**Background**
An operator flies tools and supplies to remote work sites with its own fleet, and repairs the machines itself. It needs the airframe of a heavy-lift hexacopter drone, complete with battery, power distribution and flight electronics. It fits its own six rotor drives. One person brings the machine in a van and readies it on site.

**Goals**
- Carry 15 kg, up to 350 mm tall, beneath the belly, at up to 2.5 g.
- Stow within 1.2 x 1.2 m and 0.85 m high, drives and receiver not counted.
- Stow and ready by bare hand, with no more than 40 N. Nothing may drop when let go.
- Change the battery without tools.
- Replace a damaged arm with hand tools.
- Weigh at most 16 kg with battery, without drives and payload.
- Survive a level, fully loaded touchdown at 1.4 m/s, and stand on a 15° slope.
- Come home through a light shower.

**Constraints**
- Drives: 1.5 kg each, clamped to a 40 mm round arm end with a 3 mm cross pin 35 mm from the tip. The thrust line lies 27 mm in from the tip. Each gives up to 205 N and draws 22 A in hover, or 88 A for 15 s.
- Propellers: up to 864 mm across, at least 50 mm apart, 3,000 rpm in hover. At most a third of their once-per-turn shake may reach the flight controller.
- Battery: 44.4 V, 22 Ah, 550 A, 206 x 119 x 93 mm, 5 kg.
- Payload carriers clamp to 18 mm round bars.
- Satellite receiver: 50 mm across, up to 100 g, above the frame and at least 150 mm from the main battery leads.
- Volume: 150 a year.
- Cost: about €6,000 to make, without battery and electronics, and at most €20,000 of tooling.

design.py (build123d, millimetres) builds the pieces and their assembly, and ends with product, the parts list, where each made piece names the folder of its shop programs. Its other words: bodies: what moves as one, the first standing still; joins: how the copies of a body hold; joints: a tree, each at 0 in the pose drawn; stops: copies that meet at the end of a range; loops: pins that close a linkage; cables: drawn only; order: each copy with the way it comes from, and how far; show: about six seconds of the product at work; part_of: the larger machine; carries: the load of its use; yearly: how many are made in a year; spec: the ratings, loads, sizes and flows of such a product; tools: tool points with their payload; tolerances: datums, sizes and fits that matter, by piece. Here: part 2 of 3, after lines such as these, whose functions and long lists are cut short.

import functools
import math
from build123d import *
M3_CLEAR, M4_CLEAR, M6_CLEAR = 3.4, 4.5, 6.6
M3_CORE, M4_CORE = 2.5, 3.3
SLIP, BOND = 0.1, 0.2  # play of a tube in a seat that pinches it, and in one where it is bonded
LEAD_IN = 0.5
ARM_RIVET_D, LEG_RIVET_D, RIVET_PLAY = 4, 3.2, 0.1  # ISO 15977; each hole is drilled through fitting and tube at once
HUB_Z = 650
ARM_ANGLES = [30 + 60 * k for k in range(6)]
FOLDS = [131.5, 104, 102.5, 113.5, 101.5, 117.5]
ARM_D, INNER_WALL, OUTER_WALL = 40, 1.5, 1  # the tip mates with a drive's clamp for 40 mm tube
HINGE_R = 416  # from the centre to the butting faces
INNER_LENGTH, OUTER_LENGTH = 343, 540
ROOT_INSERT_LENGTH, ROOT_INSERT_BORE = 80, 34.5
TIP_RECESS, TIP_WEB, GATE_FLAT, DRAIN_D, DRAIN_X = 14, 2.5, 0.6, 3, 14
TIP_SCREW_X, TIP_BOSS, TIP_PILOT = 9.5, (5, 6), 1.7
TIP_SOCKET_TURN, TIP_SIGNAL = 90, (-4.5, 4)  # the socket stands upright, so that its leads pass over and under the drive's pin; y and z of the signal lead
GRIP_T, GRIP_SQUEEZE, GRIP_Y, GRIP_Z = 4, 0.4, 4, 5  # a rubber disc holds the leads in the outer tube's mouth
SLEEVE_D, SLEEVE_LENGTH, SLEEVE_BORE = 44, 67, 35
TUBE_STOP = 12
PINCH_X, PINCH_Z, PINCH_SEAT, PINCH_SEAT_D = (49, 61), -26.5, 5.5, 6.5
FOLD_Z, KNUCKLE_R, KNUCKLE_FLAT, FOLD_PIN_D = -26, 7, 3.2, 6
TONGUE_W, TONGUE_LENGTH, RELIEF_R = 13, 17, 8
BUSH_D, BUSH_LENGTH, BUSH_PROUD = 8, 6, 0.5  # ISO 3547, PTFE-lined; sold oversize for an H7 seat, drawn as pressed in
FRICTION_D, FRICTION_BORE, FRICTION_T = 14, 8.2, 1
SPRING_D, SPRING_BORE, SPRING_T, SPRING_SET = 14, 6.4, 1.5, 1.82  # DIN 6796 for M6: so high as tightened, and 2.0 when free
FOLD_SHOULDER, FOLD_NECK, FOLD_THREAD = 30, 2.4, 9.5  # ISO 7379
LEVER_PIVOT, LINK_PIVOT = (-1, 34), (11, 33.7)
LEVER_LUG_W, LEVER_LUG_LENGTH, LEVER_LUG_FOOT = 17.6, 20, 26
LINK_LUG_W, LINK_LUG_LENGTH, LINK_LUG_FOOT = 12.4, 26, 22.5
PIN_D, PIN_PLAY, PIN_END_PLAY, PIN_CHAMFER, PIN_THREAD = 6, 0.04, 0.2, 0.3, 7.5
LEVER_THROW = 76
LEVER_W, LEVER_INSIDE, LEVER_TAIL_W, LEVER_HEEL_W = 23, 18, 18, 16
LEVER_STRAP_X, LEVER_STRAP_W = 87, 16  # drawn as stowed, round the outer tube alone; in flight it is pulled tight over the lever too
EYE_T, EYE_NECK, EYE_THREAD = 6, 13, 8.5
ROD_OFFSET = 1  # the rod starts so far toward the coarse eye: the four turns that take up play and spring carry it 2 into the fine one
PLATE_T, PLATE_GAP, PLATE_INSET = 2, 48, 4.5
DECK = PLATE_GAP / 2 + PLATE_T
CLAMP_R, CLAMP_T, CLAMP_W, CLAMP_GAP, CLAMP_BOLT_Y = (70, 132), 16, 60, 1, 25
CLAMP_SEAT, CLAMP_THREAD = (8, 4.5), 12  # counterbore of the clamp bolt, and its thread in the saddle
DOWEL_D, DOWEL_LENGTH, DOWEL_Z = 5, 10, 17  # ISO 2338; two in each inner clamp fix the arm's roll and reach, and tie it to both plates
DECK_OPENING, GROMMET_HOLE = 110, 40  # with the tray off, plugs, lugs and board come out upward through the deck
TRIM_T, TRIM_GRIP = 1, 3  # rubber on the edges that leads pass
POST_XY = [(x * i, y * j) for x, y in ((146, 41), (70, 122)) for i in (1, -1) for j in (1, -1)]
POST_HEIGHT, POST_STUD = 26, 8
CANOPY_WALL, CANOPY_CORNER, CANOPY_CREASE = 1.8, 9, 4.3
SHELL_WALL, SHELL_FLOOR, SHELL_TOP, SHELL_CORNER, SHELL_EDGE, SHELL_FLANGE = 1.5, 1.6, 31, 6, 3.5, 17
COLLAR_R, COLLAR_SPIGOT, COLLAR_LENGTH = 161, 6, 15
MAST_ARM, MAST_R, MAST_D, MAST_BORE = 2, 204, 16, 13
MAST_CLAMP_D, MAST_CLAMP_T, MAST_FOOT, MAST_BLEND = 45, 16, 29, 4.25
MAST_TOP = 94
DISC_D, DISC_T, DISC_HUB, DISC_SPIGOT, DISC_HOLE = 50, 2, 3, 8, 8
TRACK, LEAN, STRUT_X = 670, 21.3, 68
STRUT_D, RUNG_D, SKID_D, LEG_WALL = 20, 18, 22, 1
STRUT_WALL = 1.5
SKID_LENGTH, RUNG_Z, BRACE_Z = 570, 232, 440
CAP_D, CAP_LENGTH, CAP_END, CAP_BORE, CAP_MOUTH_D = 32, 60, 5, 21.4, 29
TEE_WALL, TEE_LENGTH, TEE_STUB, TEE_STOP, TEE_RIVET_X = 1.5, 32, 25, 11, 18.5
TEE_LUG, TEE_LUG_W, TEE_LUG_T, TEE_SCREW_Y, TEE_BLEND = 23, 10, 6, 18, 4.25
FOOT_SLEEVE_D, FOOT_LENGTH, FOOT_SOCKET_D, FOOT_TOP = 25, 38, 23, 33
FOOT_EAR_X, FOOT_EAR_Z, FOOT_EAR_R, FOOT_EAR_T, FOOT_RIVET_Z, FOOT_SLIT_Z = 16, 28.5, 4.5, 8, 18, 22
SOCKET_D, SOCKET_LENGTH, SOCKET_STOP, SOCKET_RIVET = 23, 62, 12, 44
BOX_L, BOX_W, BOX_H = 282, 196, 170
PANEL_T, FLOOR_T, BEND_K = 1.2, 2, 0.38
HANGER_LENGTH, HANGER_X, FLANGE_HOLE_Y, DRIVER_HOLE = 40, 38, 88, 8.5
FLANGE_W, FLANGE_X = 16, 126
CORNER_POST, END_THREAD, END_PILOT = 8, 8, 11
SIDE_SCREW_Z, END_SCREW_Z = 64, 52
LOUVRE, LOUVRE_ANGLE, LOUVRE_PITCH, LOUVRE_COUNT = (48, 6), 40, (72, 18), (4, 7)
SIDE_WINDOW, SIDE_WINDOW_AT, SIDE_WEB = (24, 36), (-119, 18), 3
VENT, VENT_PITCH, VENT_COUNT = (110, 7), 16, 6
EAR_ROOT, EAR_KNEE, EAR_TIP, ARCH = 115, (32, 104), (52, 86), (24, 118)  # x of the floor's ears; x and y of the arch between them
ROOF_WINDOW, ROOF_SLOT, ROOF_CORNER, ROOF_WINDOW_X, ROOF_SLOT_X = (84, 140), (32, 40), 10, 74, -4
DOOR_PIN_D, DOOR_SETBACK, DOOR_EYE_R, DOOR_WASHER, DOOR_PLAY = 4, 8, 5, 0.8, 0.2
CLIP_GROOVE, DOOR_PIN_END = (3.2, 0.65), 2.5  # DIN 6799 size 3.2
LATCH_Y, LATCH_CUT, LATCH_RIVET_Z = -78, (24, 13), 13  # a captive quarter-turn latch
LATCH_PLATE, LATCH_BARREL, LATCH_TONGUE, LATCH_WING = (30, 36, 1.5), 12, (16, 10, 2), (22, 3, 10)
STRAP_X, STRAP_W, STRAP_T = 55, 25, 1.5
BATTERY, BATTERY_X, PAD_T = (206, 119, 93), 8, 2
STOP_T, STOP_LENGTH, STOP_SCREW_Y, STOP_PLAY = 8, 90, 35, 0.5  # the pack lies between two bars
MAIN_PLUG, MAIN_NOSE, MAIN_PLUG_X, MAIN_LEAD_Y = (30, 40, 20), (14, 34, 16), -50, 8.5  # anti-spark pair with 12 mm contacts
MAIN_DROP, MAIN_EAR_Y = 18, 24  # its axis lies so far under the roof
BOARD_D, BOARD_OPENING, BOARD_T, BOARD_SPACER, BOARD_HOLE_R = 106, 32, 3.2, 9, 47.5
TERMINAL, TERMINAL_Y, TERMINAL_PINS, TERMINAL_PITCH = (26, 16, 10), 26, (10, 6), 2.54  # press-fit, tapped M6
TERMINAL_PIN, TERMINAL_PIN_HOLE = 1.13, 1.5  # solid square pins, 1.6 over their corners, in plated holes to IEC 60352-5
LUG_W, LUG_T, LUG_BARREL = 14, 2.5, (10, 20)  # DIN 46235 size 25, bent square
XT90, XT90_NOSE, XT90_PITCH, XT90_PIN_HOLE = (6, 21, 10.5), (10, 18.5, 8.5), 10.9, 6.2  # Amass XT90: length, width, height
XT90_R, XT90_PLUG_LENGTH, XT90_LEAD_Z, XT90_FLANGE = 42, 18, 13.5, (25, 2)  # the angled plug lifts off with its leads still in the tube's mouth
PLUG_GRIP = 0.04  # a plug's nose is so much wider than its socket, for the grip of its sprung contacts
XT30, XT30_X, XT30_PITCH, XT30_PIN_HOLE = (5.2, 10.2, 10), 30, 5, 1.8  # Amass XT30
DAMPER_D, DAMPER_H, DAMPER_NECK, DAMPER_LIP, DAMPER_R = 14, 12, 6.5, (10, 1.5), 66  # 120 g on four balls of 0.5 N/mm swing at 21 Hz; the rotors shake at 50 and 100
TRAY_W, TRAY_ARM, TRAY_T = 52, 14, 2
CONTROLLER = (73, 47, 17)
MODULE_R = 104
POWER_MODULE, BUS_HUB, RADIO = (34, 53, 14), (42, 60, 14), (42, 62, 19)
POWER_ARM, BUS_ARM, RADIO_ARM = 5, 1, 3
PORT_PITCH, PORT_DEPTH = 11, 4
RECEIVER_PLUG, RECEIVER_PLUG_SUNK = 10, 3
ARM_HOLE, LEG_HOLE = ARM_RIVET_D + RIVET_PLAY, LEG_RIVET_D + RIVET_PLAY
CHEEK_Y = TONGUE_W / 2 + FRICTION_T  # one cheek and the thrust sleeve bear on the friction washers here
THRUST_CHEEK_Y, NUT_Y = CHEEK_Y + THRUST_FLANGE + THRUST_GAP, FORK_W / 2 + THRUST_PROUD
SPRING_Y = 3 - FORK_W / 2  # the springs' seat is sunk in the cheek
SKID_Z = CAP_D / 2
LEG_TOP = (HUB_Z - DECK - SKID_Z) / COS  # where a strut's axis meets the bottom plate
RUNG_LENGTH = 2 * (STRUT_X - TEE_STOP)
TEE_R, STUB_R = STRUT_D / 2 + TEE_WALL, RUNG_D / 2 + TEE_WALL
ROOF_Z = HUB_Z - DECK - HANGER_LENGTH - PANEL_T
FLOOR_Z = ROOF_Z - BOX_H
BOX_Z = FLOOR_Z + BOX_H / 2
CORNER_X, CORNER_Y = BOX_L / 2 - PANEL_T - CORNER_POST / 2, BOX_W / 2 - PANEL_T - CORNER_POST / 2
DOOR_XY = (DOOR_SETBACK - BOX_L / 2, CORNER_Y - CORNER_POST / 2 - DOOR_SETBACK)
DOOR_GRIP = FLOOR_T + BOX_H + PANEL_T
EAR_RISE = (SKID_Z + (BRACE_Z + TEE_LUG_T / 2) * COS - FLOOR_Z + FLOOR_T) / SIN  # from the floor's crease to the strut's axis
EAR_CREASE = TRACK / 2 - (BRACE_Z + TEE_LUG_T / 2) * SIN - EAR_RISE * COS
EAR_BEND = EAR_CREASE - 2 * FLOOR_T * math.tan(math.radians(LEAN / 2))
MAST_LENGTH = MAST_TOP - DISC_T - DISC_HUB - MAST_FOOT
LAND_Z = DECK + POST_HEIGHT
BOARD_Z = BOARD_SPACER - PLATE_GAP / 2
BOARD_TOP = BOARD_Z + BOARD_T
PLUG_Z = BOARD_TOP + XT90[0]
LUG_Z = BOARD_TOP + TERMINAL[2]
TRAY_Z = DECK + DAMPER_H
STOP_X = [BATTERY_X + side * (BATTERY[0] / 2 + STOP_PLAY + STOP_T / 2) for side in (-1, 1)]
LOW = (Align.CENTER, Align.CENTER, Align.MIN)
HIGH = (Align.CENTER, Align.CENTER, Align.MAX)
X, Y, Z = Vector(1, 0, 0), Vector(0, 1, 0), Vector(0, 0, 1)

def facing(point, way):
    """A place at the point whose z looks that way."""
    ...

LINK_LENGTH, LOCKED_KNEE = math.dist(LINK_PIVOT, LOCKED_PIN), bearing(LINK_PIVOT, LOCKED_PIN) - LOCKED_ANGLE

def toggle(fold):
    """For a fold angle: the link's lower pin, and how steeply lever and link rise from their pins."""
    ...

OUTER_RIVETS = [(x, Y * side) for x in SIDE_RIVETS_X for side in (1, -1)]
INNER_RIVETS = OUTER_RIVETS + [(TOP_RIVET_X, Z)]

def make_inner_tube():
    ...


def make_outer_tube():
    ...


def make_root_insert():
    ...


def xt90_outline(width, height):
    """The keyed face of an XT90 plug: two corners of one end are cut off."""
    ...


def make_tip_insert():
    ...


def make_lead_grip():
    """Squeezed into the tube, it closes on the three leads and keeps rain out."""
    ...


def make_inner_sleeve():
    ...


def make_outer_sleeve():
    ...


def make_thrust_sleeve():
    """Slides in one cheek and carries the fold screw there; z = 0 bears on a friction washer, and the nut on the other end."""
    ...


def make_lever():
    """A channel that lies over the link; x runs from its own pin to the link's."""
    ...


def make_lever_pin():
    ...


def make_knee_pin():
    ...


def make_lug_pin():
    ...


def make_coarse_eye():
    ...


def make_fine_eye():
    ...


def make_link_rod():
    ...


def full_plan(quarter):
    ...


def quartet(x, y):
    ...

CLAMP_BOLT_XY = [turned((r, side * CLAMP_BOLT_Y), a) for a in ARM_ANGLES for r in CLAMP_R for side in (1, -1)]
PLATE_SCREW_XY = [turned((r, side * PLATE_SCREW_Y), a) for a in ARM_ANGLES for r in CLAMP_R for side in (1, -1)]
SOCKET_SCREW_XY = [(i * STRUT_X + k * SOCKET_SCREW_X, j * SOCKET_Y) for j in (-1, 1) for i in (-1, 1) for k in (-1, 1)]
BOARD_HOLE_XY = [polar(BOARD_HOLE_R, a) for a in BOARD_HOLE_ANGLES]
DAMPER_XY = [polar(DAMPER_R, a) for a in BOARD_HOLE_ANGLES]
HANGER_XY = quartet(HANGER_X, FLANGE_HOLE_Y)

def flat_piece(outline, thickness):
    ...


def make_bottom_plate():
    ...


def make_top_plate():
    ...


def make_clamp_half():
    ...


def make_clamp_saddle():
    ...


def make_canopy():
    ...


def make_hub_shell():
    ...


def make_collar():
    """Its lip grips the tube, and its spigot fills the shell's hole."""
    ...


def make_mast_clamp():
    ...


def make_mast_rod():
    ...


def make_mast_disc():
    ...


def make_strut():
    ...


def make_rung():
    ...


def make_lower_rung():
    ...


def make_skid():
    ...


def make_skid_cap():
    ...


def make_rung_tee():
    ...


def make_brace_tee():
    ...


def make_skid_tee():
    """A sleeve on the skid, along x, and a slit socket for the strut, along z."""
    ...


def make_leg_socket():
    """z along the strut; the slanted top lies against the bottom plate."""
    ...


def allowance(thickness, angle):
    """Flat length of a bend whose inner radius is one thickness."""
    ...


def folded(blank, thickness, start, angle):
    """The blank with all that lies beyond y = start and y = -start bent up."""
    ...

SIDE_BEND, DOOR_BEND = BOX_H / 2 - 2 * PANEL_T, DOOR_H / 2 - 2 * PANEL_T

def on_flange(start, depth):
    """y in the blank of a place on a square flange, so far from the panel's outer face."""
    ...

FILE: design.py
def box_side_blank():
    with BuildSketch() as louvres:
        with GridLocations(*LOUVRE_PITCH, *LOUVRE_COUNT):
            SlotOverall(*LOUVRE, rotation=-LOUVRE_ANGLE)
        with Locations(SIDE_WINDOW_AT):  # they stop short of the window
            Rectangle(*(size + 2 * SIDE_WEB for size in SIDE_WINDOW), mode=Mode.SUBTRACT)
        add(louvres.faces().filter_by(lambda stub: stub.area < 2 * LOUVRE[1] ** 2), mode=Mode.SUBTRACT)
    with BuildSketch() as blank:
        RectangleRounded(2 * FLANGE_X, 2 * on_flange(SIDE_BEND, FLANGE_W), 3)
        RectangleRounded(BOX_L - 2 * PANEL_T, 2 * SIDE_BEND - 1, 1)
        with Locations(SIDE_WINDOW_AT):
            RectangleRounded(*SIDE_WINDOW, 1, mode=Mode.SUBTRACT)
        add(louvres.sketch, mode=Mode.SUBTRACT)
        hole_y = on_flange(SIDE_BEND, BOX_W / 2 - FLANGE_HOLE_Y)
        with Locations(*quartet(CORNER_X, SIDE_SCREW_Z)):
            Circle(M3_CLEAR / 2, mode=Mode.SUBTRACT)
        with Locations((HANGER_X, hole_y), (-HANGER_X, hole_y)):
            Circle(M4_CLEAR / 2, mode=Mode.SUBTRACT)
        with Locations((HANGER_X, -hole_y), (-HANGER_X, -hole_y)):
            Circle(DRIVER_HOLE / 2, mode=Mode.SUBTRACT)
        with Locations((STRUT_X, -hole_y), (-STRUT_X, -hole_y)):
            Circle(LEG_HOLE / 2, mode=Mode.SUBTRACT)
    return blank.sketch


def make_box_side():
    return folded(box_side_blank(), PANEL_T, SIDE_BEND, 90)


def make_box_end():
    with BuildSketch() as outline:
        RectangleRounded(BOX_W, BOX_H - 1, 1)
        with GridLocations(0, VENT_PITCH, 1, VENT_COUNT):
            SlotOverall(*VENT, mode=Mode.SUBTRACT)
        with Locations(*quartet(CORNER_Y, END_SCREW_Z)):
            Circle(M3_CLEAR / 2, mode=Mode.SUBTRACT)
    return flat_piece(outline.sketch, PANEL_T)


def door_blank():
    """x runs across the box, as the frame's y does."""
    hinge, eye_y = DOOR_XY[1], on_flange(DOOR_BEND, DOOR_SETBACK)
    free = CORNER_POST / 2 + 3 - CORNER_Y
    with BuildSketch() as blank:
        with Locations(((hinge + free) / 2, 0)):
            Rectangle(hinge - free, 2 * (eye_y + DOOR_EYE_R))
        fillet(blank.vertices().group_by(Axis.X)[0], 3)
        with Locations((-BOX_W / 2, 0)):
            RectangleRounded(BOX_W / 2, 2 * DOOR_BEND - 1, 1, align=(Align.MIN, Align.CENTER))
        with Locations((hinge, eye_y), (hinge, -eye_y)):
            Circle(DOOR_EYE_R)
            Circle(DOOR_PIN_D / 2 + 0.12, mode=Mode.SUBTRACT)
        with GridLocations(0, VENT_PITCH, 1, VENT_COUNT):
            SlotOverall(*VENT, mode=Mode.SUBTRACT)
        with Locations((LATCH_Y, 0)):
            RectangleRounded(*LATCH_CUT, 3, mode=Mode.SUBTRACT)
            with GridLocations(0, 2 * LATCH_RIVET_Z, 1, 2):
                Circle(LEG_HOLE / 2, mode=Mode.SUBTRACT)
    return blank.sketch


def make_door():
    return folded(door_blank(), PANEL_T, DOOR_BEND, 90)


STOP_SCREW_XY = [(x, side * STOP_SCREW_Y) for x in STOP_X for side in (1, -1)]


def box_floor_blank():
    """Four ears reach out to the legs, and are bent square to the struts."""
    knee = EAR_BEND + allowance(FLOOR_T, LEAN)
    strut = knee + EAR_RISE - (EAR_CREASE - EAR_BEND)
    clear = TEE_R + 1
    quarter = [(BOX_L / 2, BOX_W / 2), (EAR_ROOT, BOX_W / 2), (EAR_KNEE[1], EAR_BEND - 3), (EAR_KNEE[1], knee + 3), (EAR_TIP[1] + 3, strut - 20), (EAR_TIP[1], strut - clear),
               (EAR_TIP[0], strut - clear), (EAR_KNEE[0], knee + 3), (EAR_KNEE[0], EAR_BEND - 3), ARCH]
    with BuildSketch() as blank:
        Polygon(*full_plan(quarter), align=None)
        fillet(blank.vertices(), 2)
        with Locations(*quartet(CORNER_X, CORNER_Y), *quartet(STRUT_X, strut - TEE_SCREW_Y), *STOP_SCREW_XY):
            Circle(M3_CLEAR / 2, mode=Mode.SUBTRACT)
        with Locations(*quartet(STRUT_X, FLANGE_HOLE_Y)):
            Circle(LEG_HOLE / 2, mode=Mode.SUBTRACT)
        with Locations(DOOR_XY):
            Circle(DOOR_PIN_D / 2 + 0.12, mode=Mode.SUBTRACT)
        with Locations((BATTERY_X, 0)):
            with GridLocations(2 * STRAP_X, BATTERY[1] + STRAP_T, 2, 2):
                SlotOverall(STRAP_W + 5, 4, mode=Mode.SUBTRACT)
            RectangleRounded(2 * STRAP_X - STRAP_W - 10, 80, 6, mode=Mode.SUBTRACT)
            with GridLocations(2 * (STRAP_X + STRAP_W) + 4, 0, 2, 1):
                RectangleRounded(STRAP_W, 80, 6, mode=Mode.SUBTRACT)
    return blank.sketch


def make_box_floor():
    return folded(box_floor_blank(), FLOOR_T, EAR_BEND, LEAN)


def make_box_roof():
    with BuildSketch() as outline:
        RectangleRounded(BOX_L, BOX_W, 2)
        with Locations((ROOF_SLOT_X, 0)):
            RectangleRounded(*ROOF_SLOT, ROOF_CORNER, mode=Mode.SUBTRACT)
        with Locations((ROOF_WINDOW_X, 0)):
            RectangleRounded(*ROOF_WINDOW, ROOF_CORNER, mode=Mode.SUBTRACT)
        with Locations(*quartet(CORNER_X, CORNER_Y), (MAIN_PLUG_X, MAIN_EAR_Y), (MAIN_PLUG_X, -MAIN_EAR_Y)):
            Circle(M3_CLEAR / 2, mode=Mode.SUBTRACT)
        with Locations(*HANGER_XY):
            Circle(M4_CLEAR / 2, mode=Mode.SUBTRACT)
        with Locations(DOOR_XY):
            Circle(DOOR_PIN_D / 2 + 0.12, mode=Mode.SUBTRACT)
    return flat_piece(outline.sketch, PANEL_T)


POST_CROSS_HOLES = [(z, Y) for z in (SIDE_SCREW_Z, -SIDE_SCREW_Z)] + [(z, X) for z in (END_SCREW_Z, -END_SCREW_Z)]


def make_corner_post():
    with BuildPart() as post:
        Box(CORNER_POST, CORNER_POST, BOX_H)
        with Locations(facing(Z * BOX_H / 2, Z), facing(-Z * BOX_H / 2, -Z)):
            Hole(3 / 2, END_THREAD)
            Hole(M3_CORE / 2, END_PILOT)
        with Locations(*(facing(Z * z + way * CORNER_POST / 2, way) for z, way in POST_CROSS_HOLES)):
            Hole(3 / 2, CORNER_POST)
    return post.part


def make_battery_stop():
    with BuildPart() as stop:
        Box(STOP_T, STOP_LENGTH, STOP_T)
        with GridLocations(0, 2 * STOP_SCREW_Y, 1, 2):
            Hole(3 / 2)
    return stop.part


def make_door_pin():
    d, width = CLIP_GROOVE
    with BuildPart() as pin:
        Cylinder(DOOR_PIN_D / 2, DOOR_GRIP + 2 * DOOR_PIN_END)
        chamfer(pin.edges().filter_by(GeomType.CIRCLE), 0.4)
        with BuildSketch(Plane.XZ):
            with Locations(*((d / 2 + 1, side * (DOOR_GRIP + DOOR_PLAY + width) / 2) for side in (1, -1))):
                Rectangle(2, width)
        revolve(axis=Axis.Z, mode=Mode.SUBTRACT)
    return pin.part


def make_battery_pad():
    with BuildSketch() as outline:
        RectangleRounded(BATTERY[0] - 6, BATTERY[1] - 9, 8)
    return flat_piece(outline.sketch, PAD_T)


def make_tray():
    """Its four arms reach over the deck's opening to the dampers."""
    x, y = DAMPER_XY[0]
    with BuildSketch() as outline:
        Rectangle(2 * x, TRAY_W)
        with GridLocations(2 * x, 0, 2, 1):
            SlotCenterToCenter(2 * y, TRAY_ARM, rotation=90)
        fillet([v for v in outline.vertices() if abs(abs(v.Y) - TRAY_W / 2) < 1e-6], 1)
        with Locations(*DAMPER_XY):
            Circle(DAMPER_NECK / 2, mode=Mode.SUBTRACT)
    return flat_piece(outline.sketch, TRAY_T)


def make_power_board():
    """The main leads rise through its middle."""
    with BuildSketch() as outline:
        Circle(BOARD_D / 2)
        Circle(BOARD_OPENING / 2, mode=Mode.SUBTRACT)
        with Locations(*BOARD_HOLE_XY):
            Circle(3.2 / 2, mode=Mode.SUBTRACT)
        with GridLocations(0, 2 * TERMINAL_Y, 1, 2), GridLocations(TERMINAL_PITCH, TERMINAL_PITCH, *TERMINAL_PINS):
            Circle(TERMINAL_PIN_HOLE / 2, mode=Mode.SUBTRACT)
        with PolarLocations(XT90_R, 6, ARM_ANGLES[0]), GridLocations(0, XT90_PITCH, 1, 2):
            Circle(XT90_PIN_HOLE / 2, mode=Mode.SUBTRACT)
        with Locations((XT30_X, 0)), GridLocations(0, XT30_PITCH, 1, 2):
            Circle(XT30_PIN_HOLE / 2, mode=Mode.SUBTRACT)
    return flat_piece(outline.sketch, BOARD_T)


# ---------------------------------------------------------------- bought parts
def button_screw(d, length):
    """ISO 7380."""
    head, high, key = {3: (5.7, 1.65, 2), 4: (7.6, 2.2, 2.5)}[d]
    with BuildPart() as screw:
        with BuildSketch(Plane.XZ):
            with BuildLine():
                Polyline((0.3 * head, high), (0, high), (0, -length), (0.39 * d, -length), (d / 2, 0.12 * d - length), (d / 2, 0), (head / 2, 0), (head / 2, 0.15 * high))
                RadiusArc((head / 2, 0.15 * high), (0.3 * head, high), -0.7 * head)
            make_face()
        revolve(axis=Axis.Z)
        with BuildSketch(Plane.XY.offset(high)):
            RegularPolygon(key / 2, 6, major_radius=False)
        extrude(amount=-0.6 * high, mode=Mode.SUBTRACT)
    return screw.part


def cap_screw(d, length):
    """ISO 4762."""
    head, key = {3: (5.5, 2.5), 4: (7, 3), 6: (10, 5)}[d]
    with BuildPart() as screw:
        Cylinder(head / 2, d, align=LOW)
        Cylinder(d / 2, length, align=HIGH)
        with BuildSketch(Plane.XY.offset(d)):
            RegularPolygon(key / 2, 6, major_radius=False)
        extrude(amount=-d / 2, mode=Mode.SUBTRACT)
    return screw.part


def make_tip_screw():
    """ISO 7049, 2.2 x 9.5."""
    with BuildPart() as screw:
        with BuildSketch(Plane.XZ):
            Polygon((0, -9.5), (0.2, -9.5), (1.1, -7.7), (1.1, 0), (2.1, 0), (2.1, 1.1), (1.4, 1.8), (0, 1.8), align=None)
        revolve(axis=Axis.Z)
        with Locations((0, 0, 1.8)), PolarLocations(0, 2, angular_range=180):
            Box(2, 0.5, 2, mode=Mode.SUBTRACT)
    return screw.part


def make_dowel():
    with BuildPart() as dowel:
        Cylinder(DOWEL_D / 2, DOWEL_LENGTH, align=LOW)
        chamfer(dowel.edges().filter_by(GeomType.CIRCLE), LEAD_IN)
    return dowel.part


def make_fold_nut():
    """ISO 7040, M5."""
    d, flats, body, high = 5, 8, 4.7, 6.2
    with BuildPart() as nut:
        with BuildSketch():
            RegularPolygon(flats / 2, 6, major_radius=False)
        extrude(amount=body)
        Cylinder(0.47 * flats, high, align=LOW)
        Hole(d / 2)
    return nut.part


def blind_rivet(d, grip):
    """ISO 15977, as set."""
    head, crown, bulb, mandrel = 2.1 * d, 0.42 * d, 1.44 * d, 0.61 * d
    with BuildPart() as rivet:
        with BuildSketch(Plane.XZ):
            with BuildLine():
                Polyline((mandrel / 2, crown), (mandrel / 2, 0.3 * crown), (0, 0.3 * crown), (0, -grip - d), (0.54 * d, -grip - d), (bulb / 2, -grip - 0.4 * d),
                         (d / 2, -grip), (d / 2, 0), (head / 2, 0), (head / 2, 0.35 * crown))
                RadiusArc((head / 2, 0.35 * crown), (mandrel / 2, crown), -0.8 * head)
            make_face()
        revolve(axis=Axis.Z)
    return rivet.part


def ring(bore, d, length):
    with BuildPart() as part:
        Cylinder(d / 2, length, align=LOW)
        Hole(bore / 2)
    return part.part


def make_fold_screw():
    """ISO 7379 shoulder screw; the shoulder's end lies on z = 0."""
    with BuildPart() as screw:
        Cylinder(FOLD_PIN_D / 2, FOLD_SHOULDER, align=LOW)
        Cylinder(3.86 / 2, FOLD_NECK, align=HIGH)
        with Locations((0, 0, -FOLD_NECK)):
            Cylinder(5 / 2, FOLD_THREAD - FOLD_NECK, align=HIGH)
        with Locations((0, 0, FOLD_SHOULDER)):
            Cylinder(10 / 2, 4.5, align=LOW)
        chamfer(screw.edges().group_by(Axis.Z)[0] + screw.edges().group_by(Axis.Z)[-1], 0.4)
        with BuildSketch(Plane.XY.offset(FOLD_SHOULDER + 4.5)):
            RegularPolygon(3 / 2, 6, major_radius=False)
        extrude(amount=-2.4, mode=Mode.SUBTRACT)
    return screw.part


def make_bush():
    with BuildPart() as bush:
        Cylinder(BUSH_D / 2, BUSH_LENGTH, align=HIGH)
        chamfer(bush.edges().group_by(Axis.Z)[0], 0.3)
        Hole((PIN_D + PIN_PLAY) / 2)
    return bush.part


def make_disc_spring():
    with BuildPart() as disc:
        with BuildSketch(Plane.XZ):
            Polygon((SPRING_D / 2, 0), (SPRING_D / 2, SPRING_T), (SPRING_BORE / 2, SPRING_SET), (SPRING_BORE / 2, SPRING_SET - SPRING_T), align=None)
        revolve(axis=Axis.Z)
    return disc.part


def make_canopy_post():
    with BuildPart() as post:
        with BuildSketch():
            RegularPolygon(5.5 / 2, 6, major_radius=False)
        extrude(amount=POST_HEIGHT)
        Cylinder(3 / 2, POST_STUD, align=HIGH)
        with Locations((0, 0, POST_HEIGHT)):
            Hole(3 / 2, POST_STUD)
    return post.part


def make_latch_body():
    """Its plate lies on the door, at z = 0; its barrel is as deep as door and corner post."""
    with BuildPart() as body:
        with BuildSketch():
            RectangleRounded(*LATCH_PLATE[:2], 4)
            with GridLocations(0, 2 * LATCH_RIVET_Z, 1, 2):
                Circle(LEG_HOLE / 2, mode=Mode.SUBTRACT)
        extrude(amount=-LATCH_PLATE[2])
        Cylinder(LATCH_BARREL / 2, PANEL_T + CORNER_POST, align=LOW)
        Hole((PIN_D + SLIP) / 2)
    return body.part


def make_latch_knob():
    """Wing, shaft and tongue; shut, the tongue lies behind the corner post."""
    (reach, width, thick), deep = LATCH_TONGUE, PANEL_T + CORNER_POST
    with BuildPart() as knob:
        with Locations((0, 0, -LATCH_PLATE[2] - 2)):
            Box(*LATCH_WING, align=HIGH)
        fillet(knob.edges().filter_by(Axis.Y).group_by(Axis.Z)[0], 4)
        with Locations((0, 0, -LATCH_PLATE[2])):
            Cylinder(LATCH_BARREL / 2, 2, align=HIGH)
            Cylinder(PIN_D / 2, LATCH_PLATE[2] + deep, align=LOW)
        with BuildSketch(Plane.XY.offset(deep)), Locations((width / 4 - reach / 2, 0)):
            RectangleRounded(reach + width / 2, width, 3)
        extrude(amount=thick)
    return knob.part


def make_door_clip():
    with BuildPart() as clip:
        add(ring(CLIP_GROOVE[0], 7, 0.6))
        Box(7, 2.7, 2, align=(Align.MIN, Align.CENTER, Align.CENTER), mode=Mode.SUBTRACT)
    return clip.part


def make_grommet():
    with BuildPart() as grommet:
        with Locations((0, 0, 1.1), (0, 0, -PLATE_T - 1.1)):
            Cylinder(48 / 2, 2.2)
        fillet(grommet.edges().filter_by(GeomType.CIRCLE), 0.8)
        Cylinder(GROMMET_HOLE / 2, PLATE_T, align=HIGH)
        Hole(32 / 2)
    return grommet.part


def edge_trim(opening, thickness):
    """A U-section laid round an opening in a sheet that lies on z = 0."""
    with BuildPart() as trim:
        extrude(opening, amount=thickness)
        with BuildSketch(Plane.XY.offset(-TRIM_T), Plane.XY.offset(thickness)):
            add(opening)
            offset(amount=TRIM_GRIP)
        extrude(amount=TRIM_T)
        with BuildSketch():
            add(opening)
            offset(amount=-TRIM_T)
        extrude(amount=thickness + TRIM_T, both=True, mode=Mode.SUBTRACT)
    return trim.part


def make_deck_trim():
    return edge_trim(Circle(DECK_OPENING / 2), PLATE_T)


def make_roof_trim():
    return edge_trim(RectangleRounded(*ROOF_SLOT, ROOF_CORNER), PANEL_T)


def make_damper():
    """A hollow ball, buttoned into deck and tray by a lip at each end."""
    (lip, lip_t), neck, wall = DAMPER_LIP, DAMPER_NECK / 2, 1
    with BuildPart() as damper:
        with BuildSketch(Plane.XZ):
            with BuildLine():
                Polyline((lip / 2, 0), (neck, 0), (neck, -PLATE_T), (lip / 2, -PLATE_T), (lip / 2, -PLATE_T - lip_t), (neck - wall, -PLATE_T - lip_t), (neck - wall, wall), (lip / 2 - wall, wall))
                ThreePointArc((lip / 2 - wall, wall), (DAMPER_D / 2 - wall, DAMPER_H / 2), (lip / 2 - wall, DAMPER_H - wall))
                top = DAMPER_H + TRAY_T
                Polyline((lip / 2 - wall, DAMPER_H - wall), (neck - wall, DAMPER_H - wall), (neck - wall, top + lip_t), (lip / 2, top + lip_t), (lip / 2, top), (neck, top), (neck, DAMPER_H),
                         (lip / 2, DAMPER_H))
                ThreePointArc((lip / 2, DAMPER_H), (DAMPER_D / 2, DAMPER_H / 2), (lip / 2, 0))
            make_face()
        revolve(axis=Axis.Z)
    return damper.part


def make_battery():
    with BuildPart() as pack:
        Box(*BATTERY, align=LOW)
        fillet(pack.edges().filter_by(Axis.X), 4)
    return pack.part


def make_strap():
    """Round the pack, its pad and the floor."""
    high = BATTERY[2] + PAD_T + FLOOR_T
    with BuildPart() as strap:
        with BuildSketch(Plane.YZ) as loop:
            with Locations((0, high / 2)):
                Rectangle(BATTERY[1] + 2 * STRAP_T, high + 2 * STRAP_T)
                fillet(loop.vertices().group_by(Axis.Y)[-1], 4 + STRAP_T)
        with BuildSketch(Plane.YZ, mode=Mode.PRIVATE) as room:
            with Locations((0, high / 2)):
                Rectangle(BATTERY[1], high)
                fillet(room.vertices().group_by(Axis.Y)[-1], 4)
        extrude(amount=STRAP_W / 2, both=True)
        extrude(room.sketch, amount=STRAP_W, both=True, mode=Mode.SUBTRACT)
    return strap.part


def make_main_socket():
    """Hangs from z = 0 by a tapped foot; its mouth looks to -x."""
    with BuildPart() as socket:
        with Locations((0, 0, -MAIN_DROP)):
            Box(*MAIN_PLUG)
        fillet(socket.edges().filter_by(Axis.X), 3)
        Box(12, 2 * MAIN_EAR_Y + 8, MAIN_DROP - MAIN_PLUG[2] / 2, align=HIGH)
        with Locations((-MAIN_PLUG[0] / 2, 0, -MAIN_DROP)):
            Box(2 * MAIN_NOSE[0], MAIN_NOSE[1] - PLUG_GRIP, MAIN_NOSE[2] - PLUG_GRIP, mode=Mode.SUBTRACT)
        with GridLocations(0, 2 * MAIN_EAR_Y, 1, 2):
            Hole(3 / 2, END_THREAD)
    return socket.part


def make_main_plug():
    with BuildPart() as plug:
        Box(*MAIN_PLUG, align=(Align.MAX, Align.CENTER, Align.CENTER))
        fillet(plug.edges().filter_by(Axis.X), 3)
        Box(*MAIN_NOSE, align=(Align.MIN, Align.CENTER, Align.CENTER))
    return plug.part


def make_main_terminal():
    """The corners of its square pins cut into the copper of the board's plated holes."""
    with BuildPart() as terminal:
        Box(*TERMINAL, align=LOW)
        with Locations((0, 0, TERMINAL[2])):
            Hole(6 / 2, TERMINAL[2] - 1)
        with GridLocations(TERMINAL_PITCH, TERMINAL_PITCH, *TERMINAL_PINS):
            Box(TERMINAL_PIN, TERMINAL_PIN, BOARD_T + LEAD_IN, align=HIGH)
    return terminal.part


def make_main_lug():
    """The palm lies on z = 0 about its bolt; the barrel hangs toward -y, in the board's opening."""
    reach = TERMINAL_Y - MAIN_LEAD_Y
    with BuildPart() as lug:
        with BuildSketch():
            SlotCenterPoint((0, -reach / 2), (0, 0), LUG_BARREL[0])
            Circle(LUG_W / 2)
            Circle(M6_CLEAR / 2, mode=Mode.SUBTRACT)
        extrude(amount=LUG_T)
        with Locations((0, -reach, 0)):
            Cylinder(LUG_BARREL[0] / 2, LUG_BARREL[1], align=HIGH)
    return lug.part


def make_board_socket():
    """Stands on the board; its shoulder lies on z = 0."""
    with BuildPart() as socket:
        extrude(xt90_outline(*XT90[1:]), amount=-XT90[0])
        extrude(xt90_outline(*XT90_NOSE[1:]), amount=XT90_NOSE[0])
    return socket.part


def make_lead_plug():
    """An angled plug: it goes on from above, and its leads leave toward +x."""
    with BuildPart() as plug:
        extrude(xt90_outline(*XT90[1:]), amount=XT90_PLUG_LENGTH)
        extrude(xt90_outline(XT90_NOSE[1] - PLUG_GRIP, XT90_NOSE[2] - PLUG_GRIP), amount=XT90_NOSE[0], mode=Mode.SUBTRACT)
    return plug.part


def make_drive_socket():
    flange, thick = XT90_FLANGE
    with BuildPart() as socket:
        extrude(xt90_outline(*XT90[1:]), amount=-XT90[0])
        Cylinder(flange / 2, thick, align=LOW)
        with GridLocations(2 * TIP_SCREW_X, 0, 2, 1):
            Hole(2.4 / 2)
        extrude(xt90_outline(*XT90_NOSE[1:]), amount=thick + XT90_NOSE[0])
        with Locations((0, 0, thick + XT90_NOSE[0])), GridLocations(0, XT90_PITCH, 1, 2):
            Hole(4.5 / 2, XT90_NOSE[0])
    return socket.part


def make_receiver_plug():
    """Waits in the disc's hole, under its cap, for the buyer's satellite receiver and compass."""
    with BuildPart() as plug:
        Cylinder((DISC_HOLE + GRIP_SQUEEZE) / 2, RECEIVER_PLUG, align=HIGH)
        chamfer(plug.edges().filter_by(GeomType.CIRCLE), LEAD_IN)
    return plug.part


def make_avionics_plug():
    """The board's XT30 socket with its plug on."""
    with BuildPart() as plug:
        Box(XT30[0], XT30[1], 2 * XT30[2], align=LOW)
        chamfer(plug.edges().filter_by(Axis.Z).group_by(Axis.Y)[0], 1.3)
    return plug.part


def module(size, ports):
    """A cased unit with a row of sockets in both long sides."""
    length, width, height = size
    along_x = length > width
    with BuildPart() as case:
        Box(*size, align=LOW)
        fillet(case.edges().filter_by(Axis.Z), 3)
        chamfer(case.edges().group_by(Axis.Z)[-1], 1)
        with Locations((0, 0, height / 2)), (GridLocations(PORT_PITCH, width, ports, 2) if along_x else GridLocations(length, PORT_PITCH, 2, ports)):
            Box(2 * PORT_DEPTH, 2 * PORT_DEPTH, 4, mode=Mode.SUBTRACT)
    return case.part


def make_flight_controller():
    return module(CONTROLLER, 5)


def make_power_module():
    return module(POWER_MODULE, 3)


def make_bus_hub():
    return module(BUS_HUB, 3)


def make_radio_unit():
    with BuildPart() as radio:
        add(module(RADIO, 3))
        with BuildSketch(Plane.XY.offset(RADIO[2])):  # the fan's well, hub and blades
            Circle(15)
            Circle(6, mode=Mode.SUBTRACT)
            with PolarLocations(10.5, 7):
                Rectangle(11, 1.5, rotation=25, mode=Mode.SUBTRACT)
        extrude(amount=-5, mode=Mode.SUBTRACT)
    return radio.part


# ---------------------------------------------------------------- places
HUB = Pos(0, 0, HUB_Z)
ARMS = [HUB * Rot(0, 0, a) for a in ARM_ANGLES]
HINGES = [arm * Pos(HINGE_R, 0, 0) for arm in ARMS]
OUTERS = [hinge * Pos(0, 0, FOLD_Z) * Rot(0, fold, 0) * Pos(0, 0, -FOLD_Z) for hinge, fold in zip(HINGES, FOLDS)]
TOGGLES = [toggle(fold) for fold in FOLDS]
LEVERS = [hinge * Pos(LEVER_PIVOT[0], 0, LEVER_PIVOT[1]) * Rot(0, -lever, 0) for hinge, (_, lever, _) in zip(HINGES, TOGGLES)]
LINKS = [hinge * Pos(pin[0], 0, pin[1]) * Rot(0, -link, 0) for hinge, (pin, _, link) in zip(HINGES, TOGGLES)]
LEGS = [Rot(0, 0, a) * Pos(0, -TRACK / 2, SKID_Z) * Rot(-LEAN, 0, 0) for a in (0, 180)]
STRUTS = [leg * Pos(side * STRUT_X, 0, 0) for leg in LEGS for side in (-1, 1)]
TEES = [Rot(0, 0, 0), Rot(0, 180, 0)] * 2  # each stub looks to the other strut
MAST = ARMS[MAST_ARM] * Pos(MAST_R, 0, 0)
ALONG_X, FLIP = Rot(0, 90, 0), Rot(180, 0, 0)
BOX_SIDES = [Rot(0, 0, a) * Plane(origin=(0, -BOX_W / 2, BOX_Z), x_dir=-X, z_dir=Y).location for a in (0, 180)]

DOOR = Plane(origin=(-BOX_L / 2, 0, BOX_Z - DOOR_PLAY / 2), x_dir=Y, z_dir=X).location
LATCH = DOOR * Pos(LATCH_Y, 0, 0)
TIPS = [outer * Pos(TUBE_STOP + OUTER_LENGTH, 0, 0) * ALONG_X for outer in OUTERS]
TIP_SOCKETS = [tip * Pos(0, 0, -TIP_RECESS) * Rot(0, 0, TIP_SOCKET_TURN) for tip in TIPS]
POLES = [HUB * Rot(0, 0, a) * Pos(0, TERMINAL_Y, 0) for a in (0, 180)]
CORNERS = quartet(CORNER_X, CORNER_Y)
SIDES = (-1, 1)
PIN_SEATS = [(frame, grip) for lever, outer in zip(LEVERS, OUTERS)
             for frame, grip in ((lever, LEVER_W), (lever * Pos(LEVER_THROW, 0, 0), LEVER_TAIL_W), (outer * Pos(LINK_PIVOT[0], 0, LINK_PIVOT[1]), LINK_LUG_W))]

PLACES = {
    "Bottom plate": [HUB * Pos(0, 0, -DECK)],
    "Top plate": [HUB * Pos(0, 0, PLATE_GAP / 2)],
    "Clamp saddle": [arm * Pos(r, 0, 0) * FLIP for arm in ARMS for r in CLAMP_R],
    "Clamp half": [arm * Pos(r, 0, 0) for arm in ARMS for r in CLAMP_R],
    "Clamp bolt": [HUB * Pos(x, y, PLATE_GAP / 2 - CLAMP_SEAT[1]) for x, y in CLAMP_BOLT_XY],
    "Root dowel": [arm * turn * Pos(CLAMP_R[0], 0, DOWEL_Z) for arm in ARMS for turn in (FLIP, Rot(0, 0, 0))],
    "Saddle screw": [HUB * Pos(x, y, -DECK) * FLIP for x, y in PLATE_SCREW_XY],
    "Deck screw": [HUB * Pos(x, y, DECK) for x, y in PLATE_SCREW_XY],
    "Hub standoff": [HUB * Pos(x, y, -PLATE_GAP / 2) for x, y in POST_XY],
    "Hub shell": [HUB],
    "Shell screw": [HUB * Pos(x, y, -DECK - SHELL_FLOOR) * FLIP for x, y in POST_XY],
    "Collar": [arm * Pos(COLLAR_R, 0, 0) * ALONG_X for arm in ARMS],
    "Canopy post": [HUB * Pos(x, y, DECK) for x, y in POST_XY],
    "Canopy": [HUB],
    "Canopy screw": [HUB * Pos(x, y, LAND_Z + CANOPY_WALL) for x, y in POST_XY],
    "Inner tube": [hinge * Pos(-TUBE_STOP - INNER_LENGTH, 0, 0) for hinge in HINGES],
    "Root insert": [hinge * Pos(-TUBE_STOP - INNER_LENGTH, 0, 0) * ALONG_X for hinge in HINGES],
    "Inner sleeve": HINGES,
    "Outer sleeve": OUTERS,
    "Outer tube": [outer * Pos(TUBE_STOP, 0, 0) for outer in OUTERS],
    "Lead grip": [outer * Pos(TUBE_STOP, 0, 0) * ALONG_X for outer in OUTERS],
    "Tip insert": TIPS,
    "Drive socket": TIP_SOCKETS,
    "Tip screw": [socket * Pos(side * TIP_SCREW_X, 0, XT90_FLANGE[1]) for socket in TIP_SOCKETS for side in SIDES],
    "Inner rivet": [hinge * facing(-X * x + way * SLEEVE_D / 2, way) for hinge in HINGES for x, way in INNER_RIVETS],
    "Outer rivet": [outer * facing(X * x + way * SLEEVE_D / 2, way) for outer in OUTERS for x, way in OUTER_RIVETS],
    "Inner pinch screw": [hinge * facing((-x, -PINCH_SEAT, PINCH_Z), -Y) for hinge in HINGES for x in PINCH_X],
    "Outer pinch screw": [outer * facing((x, -PINCH_SEAT, PINCH_Z), -Y) for outer in OUTERS for x in PINCH_X],
    "Fold bush": [outer * facing((0, side * (TONGUE_W / 2 + BUSH_PROUD), FOLD_Z), Y * side) for outer in OUTERS for side in SIDES],
    "Friction washer": [outer * facing((0, side * TONGUE_W / 2, FOLD_Z), Y * side) for outer in OUTERS for side in SIDES],
    "Fold screw": [hinge * facing((0, SPRING_Y - 2 * SPRING_SET + FOLD_SHOULDER, FOLD_Z), -Y) for hinge in HINGES],
    "Thrust sleeve": [hinge * Plane(origin=(0, CHEEK_Y, FOLD_Z), x_dir=X, z_dir=Y).location for hinge in HINGES],
    "Disc spring": [hinge * facing((0, SPRING_Y - SPRING_SET, FOLD_Z), Y * side) for hinge in HINGES for side in SIDES],
    "Fold nut": [hinge * facing((0, NUT_Y, FOLD_Z), Y) for hinge in HINGES],
    "Lug bush": [hinge * facing((LEVER_PIVOT[0], side * LEVER_LUG_W / 2, LEVER_PIVOT[1]), Y * side) for hinge in HINGES for side in SIDES],
    "Eye bush": [link * facing((x, EYE_T / 2, 0), Y) for link in LINKS for x in (0, LINK_LENGTH)],
    "Lever": LEVERS,
    "Lever strap": [outer * Pos(LEVER_STRAP_X, 0, 0) * ALONG_X for outer in OUTERS],
    "Lever pin": [frame * facing((0, 0, 0), Y) for frame, _ in PIN_SEATS[0::3]],
    "Knee pin": [frame * facing((0, 0, 0), Y) for frame, _ in PIN_SEATS[1::3]],
    "Lug pin": [frame * facing((0, 0, 0), Y) for frame, _ in PIN_SEATS[2::3]],
    "Pin screw with thread lock": [frame * facing(Y * side * (grip + PIN_END_PLAY) / 2, Y * side) for frame, grip in PIN_SEATS for side in SIDES],
    "Coarse eye": [link * Rot(90, 0, 0) for link in LINKS],
    "Fine eye": [link * Pos(LINK_LENGTH, 0, 0) * Rot(90, 0, 180) for link in LINKS],
    "Link rod": [link * Pos(LINK_LENGTH / 2 - ROD_OFFSET, 0, 0) * ALONG_X for link in LINKS],
    "Mast clamp": [MAST],
    "Mast screw": [MAST * facing((0, -PINCH_SEAT, PINCH_Z), -Y)],
    "Mast rod": [MAST * Pos(0, 0, MAST_FOOT)],
    "Mast disc": [MAST * Pos(0, 0, MAST_FOOT + MAST_LENGTH)],
    "Receiver plug": [MAST * Pos(0, 0, MAST_TOP - RECEIVER_PLUG_SUNK)],
    "Skid": [leg * Pos(-SKID_LENGTH / 2, 0, 0) for leg in LEGS],
    "Skid cap": [leg * facing(X * side * (SKID_LENGTH / 2 + CAP_END), -X * side) for leg in LEGS for side in SIDES],
    "Skid tee": STRUTS,
    "Skid tee screw": [strut * facing((side * FOOT_EAR_X, -FOOT_EAR_T / 2, FOOT_EAR_Z), -Y) for strut in STRUTS for side in SIDES],
    "Strut": [strut * Pos(0, 0, SKID_D / 2) * Rot(0, -90, 0) for strut in STRUTS],
    "Lower rung": [leg * Pos(-RUNG_LENGTH / 2, 0, RUNG_Z) for leg in LEGS],
    "Rung": [leg * Pos(-RUNG_LENGTH / 2, 0, BRACE_Z) for leg in LEGS],
    "Rung tee": [strut * Pos(0, 0, RUNG_Z) * turn for strut, turn in zip(STRUTS, TEES)],
    "Brace tee": [strut * Pos(0, 0, BRACE_Z) * turn for strut, turn in zip(STRUTS, TEES)],
    "Leg rivet": [strut * facing((x, -r, z), -Y) for strut, stub in zip(STRUTS, (1, -1) * 2) for x, r, z in (
        (0, FOOT_SLEEVE_D / 2, 0), (stub * TEE_RIVET_X, STUB_R, RUNG_Z), (stub * TEE_RIVET_X, STUB_R, BRACE_Z))],
    "Strut rivet": [strut * facing((0, side * r, z), Y * side) for strut in STRUTS for side, r, z in (
        (-1, FOOT_SOCKET_D / 2, FOOT_RIVET_Z), (1, TEE_R, RUNG_Z), (-1, TEE_R, BRACE_Z), (-1, SOCKET_D / 2, LEG_TOP - SOCKET_RIVET))],
    "Leg socket": [strut * Pos(0, 0, LEG_TOP) for strut in STRUTS],
    "Socket screw": [HUB * Pos(x, y, -PLATE_GAP / 2) for x, y in SOCKET_SCREW_XY],
    "Brace screw": [strut * Pos(0, TEE_SCREW_Y, BRACE_Z + TEE_LUG_T / 2 + FLOOR_T) for strut in STRUTS],
    "Box floor": [Pos(0, 0, FLOOR_Z - FLOOR_T)],
    "Box roof": [Pos(0, 0, ROOF_Z)],
    "Box side": BOX_SIDES,
    "Box end": [Plane(origin=(BOX_L / 2 - PANEL_T, 0, BOX_Z), x_dir=Y, z_dir=X).location],
    "Corner post": [Pos(x, y, BOX_Z) for x, y in CORNERS],
    "Box screw": [*(Pos(x, y, FLOOR_Z - FLOOR_T) * FLIP for x, y in CORNERS),
                  *(side * Pos(x, z, 0) * FLIP for side in BOX_SIDES for x, z in quartet(CORNER_X, SIDE_SCREW_Z)),
                  *(facing((BOX_L / 2, y, BOX_Z + z), X) for y, z in quartet(CORNER_Y, END_SCREW_Z)),
                  *(Pos(x, y, ROOF_Z + PANEL_T) for x, y in CORNERS),
                  *(Pos(MAIN_PLUG_X, side * MAIN_EAR_Y, ROOF_Z + PANEL_T) for side in SIDES)],
    "Floor rivet": [Pos(x, y, FLOOR_Z - FLOOR_T) * FLIP for x, y in quartet(STRUT_X, FLANGE_HOLE_Y)],
    "Hanger": [Pos(x, y, ROOF_Z + PANEL_T) for x, y in HANGER_XY],
    "Hanger screw": [*(Pos(x, y, ROOF_Z - PANEL_T) * FLIP for x, y in HANGER_XY), *(HUB * Pos(x, y, -PLATE_GAP / 2) for x, y in HANGER_XY)],
    "Door": [DOOR],
    "Door pin": [Pos(*DOOR_XY, FLOOR_Z - FLOOR_T + DOOR_GRIP / 2)],
    "Door washer": [Pos(*DOOR_XY, z) for z in (FLOOR_Z, ROOF_Z - DOOR_WASHER - DOOR_PLAY)],
    "Door clip": [Pos(*DOOR_XY, FLOOR_Z - FLOOR_T - DOOR_PLAY / 2) * FLIP, Pos(*DOOR_XY, ROOF_Z + PANEL_T + DOOR_PLAY / 2)],
    "Latch body": [LATCH],
    "Latch knob": [LATCH],
    "Latch rivet": [LATCH * Pos(0, side * LATCH_RIVET_Z, -LATCH_PLATE[2]) * FLIP for side in SIDES],
    "Battery stop": [Pos(x, 0, FLOOR_Z + STOP_T / 2) for x in STOP_X],
    "Stop screw": [Pos(x, y, FLOOR_Z - FLOOR_T) * FLIP for x, y in STOP_SCREW_XY],
    "Battery pad": [Pos(BATTERY_X, 0, FLOOR_Z)],
    "Battery": [Pos(BATTERY_X, 0, FLOOR_Z + PAD_T)],
    "Battery strap": [Pos(BATTERY_X + side * STRAP_X, 0, FLOOR_Z - FLOOR_T) for side in SIDES],
    "Main socket": [Pos(MAIN_PLUG_X, 0, ROOF_Z)],
    "Main plug": [Pos(MAIN_PLUG_X - MAIN_PLUG[0] / 2, 0, ROOF_Z - MAIN_DROP)],
    "Grommet": [HUB * Pos(0, 0, -PLATE_GAP / 2)],
    "Deck trim": [HUB * Pos(0, 0, PLATE_GAP / 2)],
    "Roof trim": [Pos(ROOF_SLOT_X, 0, ROOF_Z)],
    "Board spacer": [HUB * Pos(x, y, -PLATE_GAP / 2) for x, y in BOARD_HOLE_XY],
    "Power board": [HUB * Pos(0, 0, BOARD_Z)],
    "Spacer screw": [HUB * Pos(x, y, -DECK) * FLIP for x, y in BOARD_HOLE_XY],
    "Board screw": [HUB * Pos(x, y, BOARD_TOP) for x, y in BOARD_HOLE_XY],
    "Main terminal": [pole * Pos(0, 0, BOARD_TOP) for pole in POLES],
    "Main lug": [pole * Pos(0, 0, LUG_Z) for pole in POLES],
    "Lug washer": [pole * Pos(0, 0, LUG_Z + LUG_T) for pole in POLES],
    "Lug bolt": [pole * Pos(0, 0, LUG_Z + LUG_T + SPRING_SET) for pole in POLES],
    "Board socket": [arm * Pos(XT90_R, 0, PLUG_Z) for arm in ARMS],
    "Lead plug": [arm * Pos(XT90_R, 0, PLUG_Z) for arm in ARMS],
    "Avionics plug": [HUB * Pos(XT30_X, 0, BOARD_TOP)],
    "Damper": [HUB * Pos(x, y, DECK) for x, y in DAMPER_XY],
    "Tray": [HUB * Pos(0, 0, TRAY_Z)],
    "Flight controller": [HUB * Pos(0, 0, TRAY_Z + TRAY_T)],
    "Power module": [ARMS[POWER_ARM] * Pos(MODULE_R, 0, DECK)],
    "Bus hub": [ARMS[BUS_ARM] * Pos(MODULE_R, 0, DECK)],
    "Radio unit": [ARMS[RADIO_ARM] * Pos(MODULE_R, 0, DECK)],
}


def copies(name, shape):
    return [place * shape for place in PLACES[name]]


if __name__ == "__main__":
    inner_rivet, outer_rivet = (blind_rivet(ARM_RIVET_D, (SLEEVE_D - ARM_D) / 2 + wall) for wall in (INNER_WALL, OUTER_WALL))
    pinch_screw, plate_screw, bush = cap_screw(3, 12), button_screw(4, 8), make_bush()
    assembly = Compound(children=[
        *copies("Bottom plate", make_bottom_plate()),  # Bottom plate
        *copies("Top plate", make_top_plate()),  # Top plate
        *copies("Clamp saddle", make_clamp_saddle()),  # Clamp saddle
        *copies("Clamp half", make_clamp_half()),  # Clamp half
        *copies("Clamp bolt", cap_screw(4, 30)),  # Clamp bolt
        *copies("Root dowel", make_dowel()),  # Root dowel
        *copies("Saddle screw", plate_screw),  # Saddle screw
        *copies("Deck screw", plate_screw),  # Deck screw
        *copies("Hub standoff", ring(3, 6, PLATE_GAP)),  # Hub standoff
        *copies("Hub shell", make_hub_shell()),  # Hub shell
        *copies("Shell screw", button_screw(3, 10)),  # Shell screw
        *copies("Collar", make_collar()),  # Collar
        *copies("Canopy post", make_canopy_post()),  # Canopy post
        *copies("Canopy", make_canopy()),  # Canopy
        *copies("Canopy screw", button_screw(3, 8)),  # Canopy screw
        *copies("Inner tube", make_inner_tube()),  # Inner tube
        *copies("Root insert", make_root_insert()),  # Root insert
        *copies("Inner sleeve", make_inner_sleeve()),  # Inner sleeve
        *copies("Outer sleeve", make_outer_sleeve()),  # Outer sleeve
        *copies("Outer tube", make_outer_tube()),  # Outer tube
        *copies("Lead grip", make_lead_grip()),  # Lead grip
        *copies("Tip insert", make_tip_insert()),  # Tip insert
        *copies("Drive socket", make_drive_socket()),  # Drive socket
        *copies("Tip screw", make_tip_screw()),  # Tip screw
        *copies("Inner rivet", inner_rivet),  # Inner rivet
        *copies("Outer rivet", outer_rivet),  # Outer rivet
        *copies("Inner pinch screw", pinch_screw),  # Inner pinch screw
        *copies("Outer pinch screw", pinch_screw),  # Outer pinch screw
        *copies("Fold bush", bush),  # Fold bush
        *copies("Friction washer", ring(FRICTION_BORE, FRICTION_D, FRICTION_T)),  # Friction washer
        *copies("Fold screw", make_fold_screw()),  # Fold screw
        *copies("Thrust sleeve", make_thrust_sleeve()),  # Thrust sleeve
        *copies("Disc spring", make_disc_spring()),  # Disc spring
        *copies("Fold nut", make_fold_nut()),  # Fold nut
        *copies("Lug bush", bush),  # Lug bush
        *copies("Eye bush", bush),  # Eye bush
        *copies("Lever strap", ring(ARM_D, ARM_D + 2 * STRAP_T, LEVER_STRAP_W)),  # Lever strap
        *copies("Lever", make_lever()),  # Lever
        *copies("Lever pin", make_lever_pin()),  # Lever pin
        *copies("Knee pin", make_knee_pin()),  # Knee pin
        *copies("Lug pin", make_lug_pin()),  # Lug pin
        *copies("Pin screw with thread lock", button_screw(4, 6)),  # Pin screw with thread lock
        *copies("Coarse eye", make_coarse_eye()),  # Coarse eye
        *copies("Fine eye", make_fine_eye()),  # Fine eye
        *copies("Link rod", make_link_rod()),  # Link rod
        *copies("Mast clamp", make_mast_clamp()),  # Mast clamp
        *copies("Mast screw", pinch_screw),  # Mast screw
        *copies("Mast rod", make_mast_rod()),  # Mast rod
        *copies("Mast disc", make_mast_disc()),  # Mast disc
        *copies("Receiver plug", make_receiver_plug()),  # Receiver plug
        *copies("Skid", make_skid()),  # Skid
        *copies("Skid cap", make_skid_cap()),  # Skid cap
        *copies("Skid tee", make_skid_tee()),  # Skid tee
        *copies("Skid tee screw", button_screw(3, 8)),  # Skid tee screw
        *copies("Strut", make_strut()),  # Strut
        *copies("Lower rung", make_lower_rung()),  # Lower rung
        *copies("Rung", make_rung()),  # Rung
        *copies("Rung tee", make_rung_tee()),  # Rung tee
        *copies("Brace tee", make_brace_tee()),  # Brace tee
        *copies("Leg rivet", blind_rivet(LEG_RIVET_D, TEE_WALL + LEG_WALL)),  # Leg rivet
        *copies("Strut rivet", blind_rivet(LEG_RIVET_D, TEE_WALL + STRUT_WALL)),  # Strut rivet
        *copies("Leg socket", make_leg_socket()),  # Leg socket
        *copies("Socket screw", button_screw(4, 10)),  # Socket screw
        *copies("Brace screw", button_screw(3, 8)),  # Brace screw
        *copies("Box floor", make_box_floor()),  # Box floor
        *copies("Box roof", make_box_roof()),  # Box roof
        *copies("Box side", make_box_side()),  # Box side
        *copies("Box end", make_box_end()),  # Box end
        *copies("Corner post", make_corner_post()),  # Corner post
        *copies("Box screw", button_screw(3, 6)),  # Box screw
        *copies("Floor rivet", blind_rivet(LEG_RIVET_D, FLOOR_T + PANEL_T)),  # Floor rivet
        *copies("Hanger", ring(4, 8, HANGER_LENGTH)),  # Hanger
        *copies("Hanger screw", button_screw(4, 10)),  # Hanger screw
        *copies("Door", make_door()),  # Door
        *copies("Door pin", make_door_pin()),  # Door pin
        *copies("Door washer", ring(4.3, 9, DOOR_WASHER)),  # Door washer
        *copies("Door clip", make_door_clip()),  # Door clip
        *copies("Latch body", make_latch_body()),  # Latch body
        *copies("Latch knob", make_latch_knob()),  # Latch knob
        *copies("Latch rivet", blind_rivet(LEG_RIVET_D, LATCH_PLATE[2] + PANEL_T)),  # Latch rivet
        *copies("Battery stop", make_battery_stop()),  # Battery stop
        *copies("Stop screw", button_screw(3, 8)),  # Stop screw
        *copies("Battery pad", make_battery_pad()),  # Battery pad
        *copies("Battery", make_battery()),  # Battery
        *copies("Battery strap", make_strap()),  # Battery strap
        *copies("Main socket", make_main_socket()),  # Main socket
        *copies("Main plug", make_main_plug()),  # Main plug
        *copies("Grommet", make_grommet()),  # Grommet
        *copies("Deck trim", make_deck_trim()),  # Deck trim
        *copies("Roof trim", make_roof_trim()),  # Roof trim
        *copies("Board spacer", ring(3, 6, BOARD_SPACER)),  # Board spacer
        *copies("Power board", make_power_board()),  # Power board
        *copies("Spacer screw", button_screw(3, 5)),  # Spacer screw
        *copies("Board screw", button_screw(3, 8)),  # Board screw
        *copies("Main terminal", make_main_terminal()),  # Main terminal
        *copies("Main lug", make_main_lug()),  # Main lug
        *copies("Lug washer", make_disc_spring()),  # Lug washer
        *copies("Lug bolt", cap_screw(6, 12)),  # Lug bolt
        *copies("Board socket", make_board_socket()),  # Board socket
        *copies("Lead plug", make_lead_plug()),  # Lead plug
        *copies("Avionics plug", make_avionics_plug()),  # Avionics plug
        *copies("Damper", make_damper()),  # Damper
        *copies("Tray", make_tray()),  # Tray
        *copies("Flight controller", make_flight_controller()),  # Flight controller
        *copies("Power module", make_power_module()),  # Power module
        *copies("Bus hub", make_bus_hub()),  # Bus hub
        *copies("Radio unit", make_radio_unit()),  # Radio unit
    ])


# ---------------------------------------------------------------- the product
def named(name, part=0, parts=1):
    """The copies of a piece; or those of one arm, leg or side, if they fall into so many parts."""
    count = len(PLACES[name]) // parts
    return [f"{name}-{part * count + n + 1}" for n in range(count)]


def of_arm(k, *names):
    return [copy for name in names for copy in named(name, k, 6)]


def spot(frame, point=(0, 0, 0)):
    return [round(v, 3) for v in (frame * Pos(*point)).position]


def heading(frame, way):
    return [round(v, 5) + 0 for v in (frame * Pos(*way)).position - frame.position]


def put(which, travel, way=Z):
    """Steps that bring these copies in, each along a way in its own coordinates."""
    steps = {}
    for copy in named(which) if isinstance(which, str) else which:
        name, _, number = copy.rpartition("-")
        steps.setdefault(tuple(heading(PLACES[name][int(number) - 1], way)), []).append(copy)
    return [{"put": group, "from": list(way), "travel": travel} for way, group in steps.items()]


def built_aside(name, first, steps, way, travel):
    return [{"group": name, "steps": [{"put": [first]}, *steps]}, {"put": ["@" + name], "from": way, "travel": travel}]


def pin_screws(k, pin):
    return named("Pin screw with thread lock", 3 * k + pin, 18)


def clamp_steps(k, name, screws, dowel, way):
    """An arm's two saddles, or its two halves: the inner one comes with its dowel, and each is screwed fast as it is laid."""
    inner, outer = of_arm(k, name)
    return [*built_aside(f"{name.lower()} {k + 1}", inner, put([dowel], 10), [0, 0, 1], 60), *put(named(screws, 2 * k, 12), 35),
            *put([outer], 60, way), *put(named(screws, 2 * k + 1, 12), 35)]


def arm_steps(k):
    a, along, across = functools.partial(of_arm, k), heading(ARMS[k], X), heading(ARMS[k], Y)
    tip = built_aside(f"tip {k + 1}", *a("Tip insert"), [*put(a("Drive socket"), 35), *put(a("Tip screw"), 25)], heading(OUTERS[k], X), 60)
    outer = [*put(a("Lead grip"), 10, -Z), *put(a("Outer sleeve"), 60, -X), *put(a("Outer pinch screw", "Outer rivet", "Fold bush"), 15), *put(a("Friction washer"), 15), *tip,
             {"put": a("Lever strap"), "in_place": "tied"}]
    springs = [{"put": [spring], "from": across, "travel": 45} for spring in a("Disc spring")]
    link = [*put(a("Coarse eye", "Fine eye"), 10, -X), *put(a("Eye bush"), 10)]
    mast = [*put("Mast clamp", 160, -X), *put("Mast screw", 15), *put("Mast rod", 10), *put("Mast disc", 10), *put("Receiver plug", 15)] if k == MAST_ARM else []
    tilt = 2.2  # the arm slides in with its root lifted, and is let down on the saddle's dowel
    build, fit = built_aside(f"arm {k + 1}", *a("Inner tube"), [
        *put(a("Root insert"), ROOT_INSERT_LENGTH + 2, -Z), *put(a("Inner sleeve"), 60, X), *put(a("Inner pinch screw", "Inner rivet", "Lug bush"), 15), *mast, *put(a("Collar"), 120, -Z),
        {"put": a("Thrust sleeve"), "path": [[-7 * v for v in across], [20 * v for v in along]]}, *built_aside(f"outer arm {k + 1}", *a("Outer tube"), outer, along, 40),
        *built_aside(f"fold screw {k + 1}", *a("Fold screw"), springs, heading(ARMS[k], -Y), 45), *put(a("Fold nut"), 15),
        *built_aside(f"link {k + 1}", *a("Link rod"), link, heading(OUTERS[k], Z), 20), *put(a("Lug pin"), 20), *put(pin_screws(k, 2), 10),
        *put(a("Lever"), 25), *put(a("Lever pin", "Knee pin"), 30), *put(pin_screws(k, 0) + pin_screws(k, 1), 10),
    ], heading(ARMS[k] * Rot(0, tilt, 0), X), 120)
    return [build, fit | {"turn": {"at": spot(ARMS[k], (COLLAR_R, 0, INNER_WALL - ARM_D / 2)), "axis": across, "angle": tilt}},
            *clamp_steps(k, "Clamp half", "Clamp bolt", a("Root dowel")[1], Z), *put(a("Lead plug"), 40)]


def leg_steps(k):
    def of_leg(name, side=None):
        return named(name, k, 2) if side is None else named(name, 2 * k + side, 4)

    up, ladder = heading(LEGS[k], Z), []
    for tee, rung, travel in (("Rung tee", "Lower rung", 440), ("Brace tee", "Rung", 230)):
        ladder += built_aside(f"{tee.lower()}s {k + 1}", *of_leg(rung), put(of_leg(tee), 20, -X), up, travel)
    return [{"group": f"leg {k + 1}", "steps": [
        {"put": of_leg("Skid")}, *put(of_leg("Skid tee", 0), 250, -X), *put(of_leg("Skid tee", 1), 250, X), *put(of_leg("Skid cap"), 60, -Z),
        *put(of_leg("Strut"), 30, X), *put(of_leg("Skid tee screw"), 10), *ladder, *put(of_leg("Leg socket"), 55), *put(of_leg("Leg rivet") + of_leg("Strut rivet"), 10)]},
        {"put": [f"@leg {k + 1}"], "path": [[-8 * v for v in up], heading(Rot(0, 0, 180 * k), -Y * 120)]}]


BOX_SCREWS, HANGER_SCREWS = named("Box screw"), named("Hanger screw")
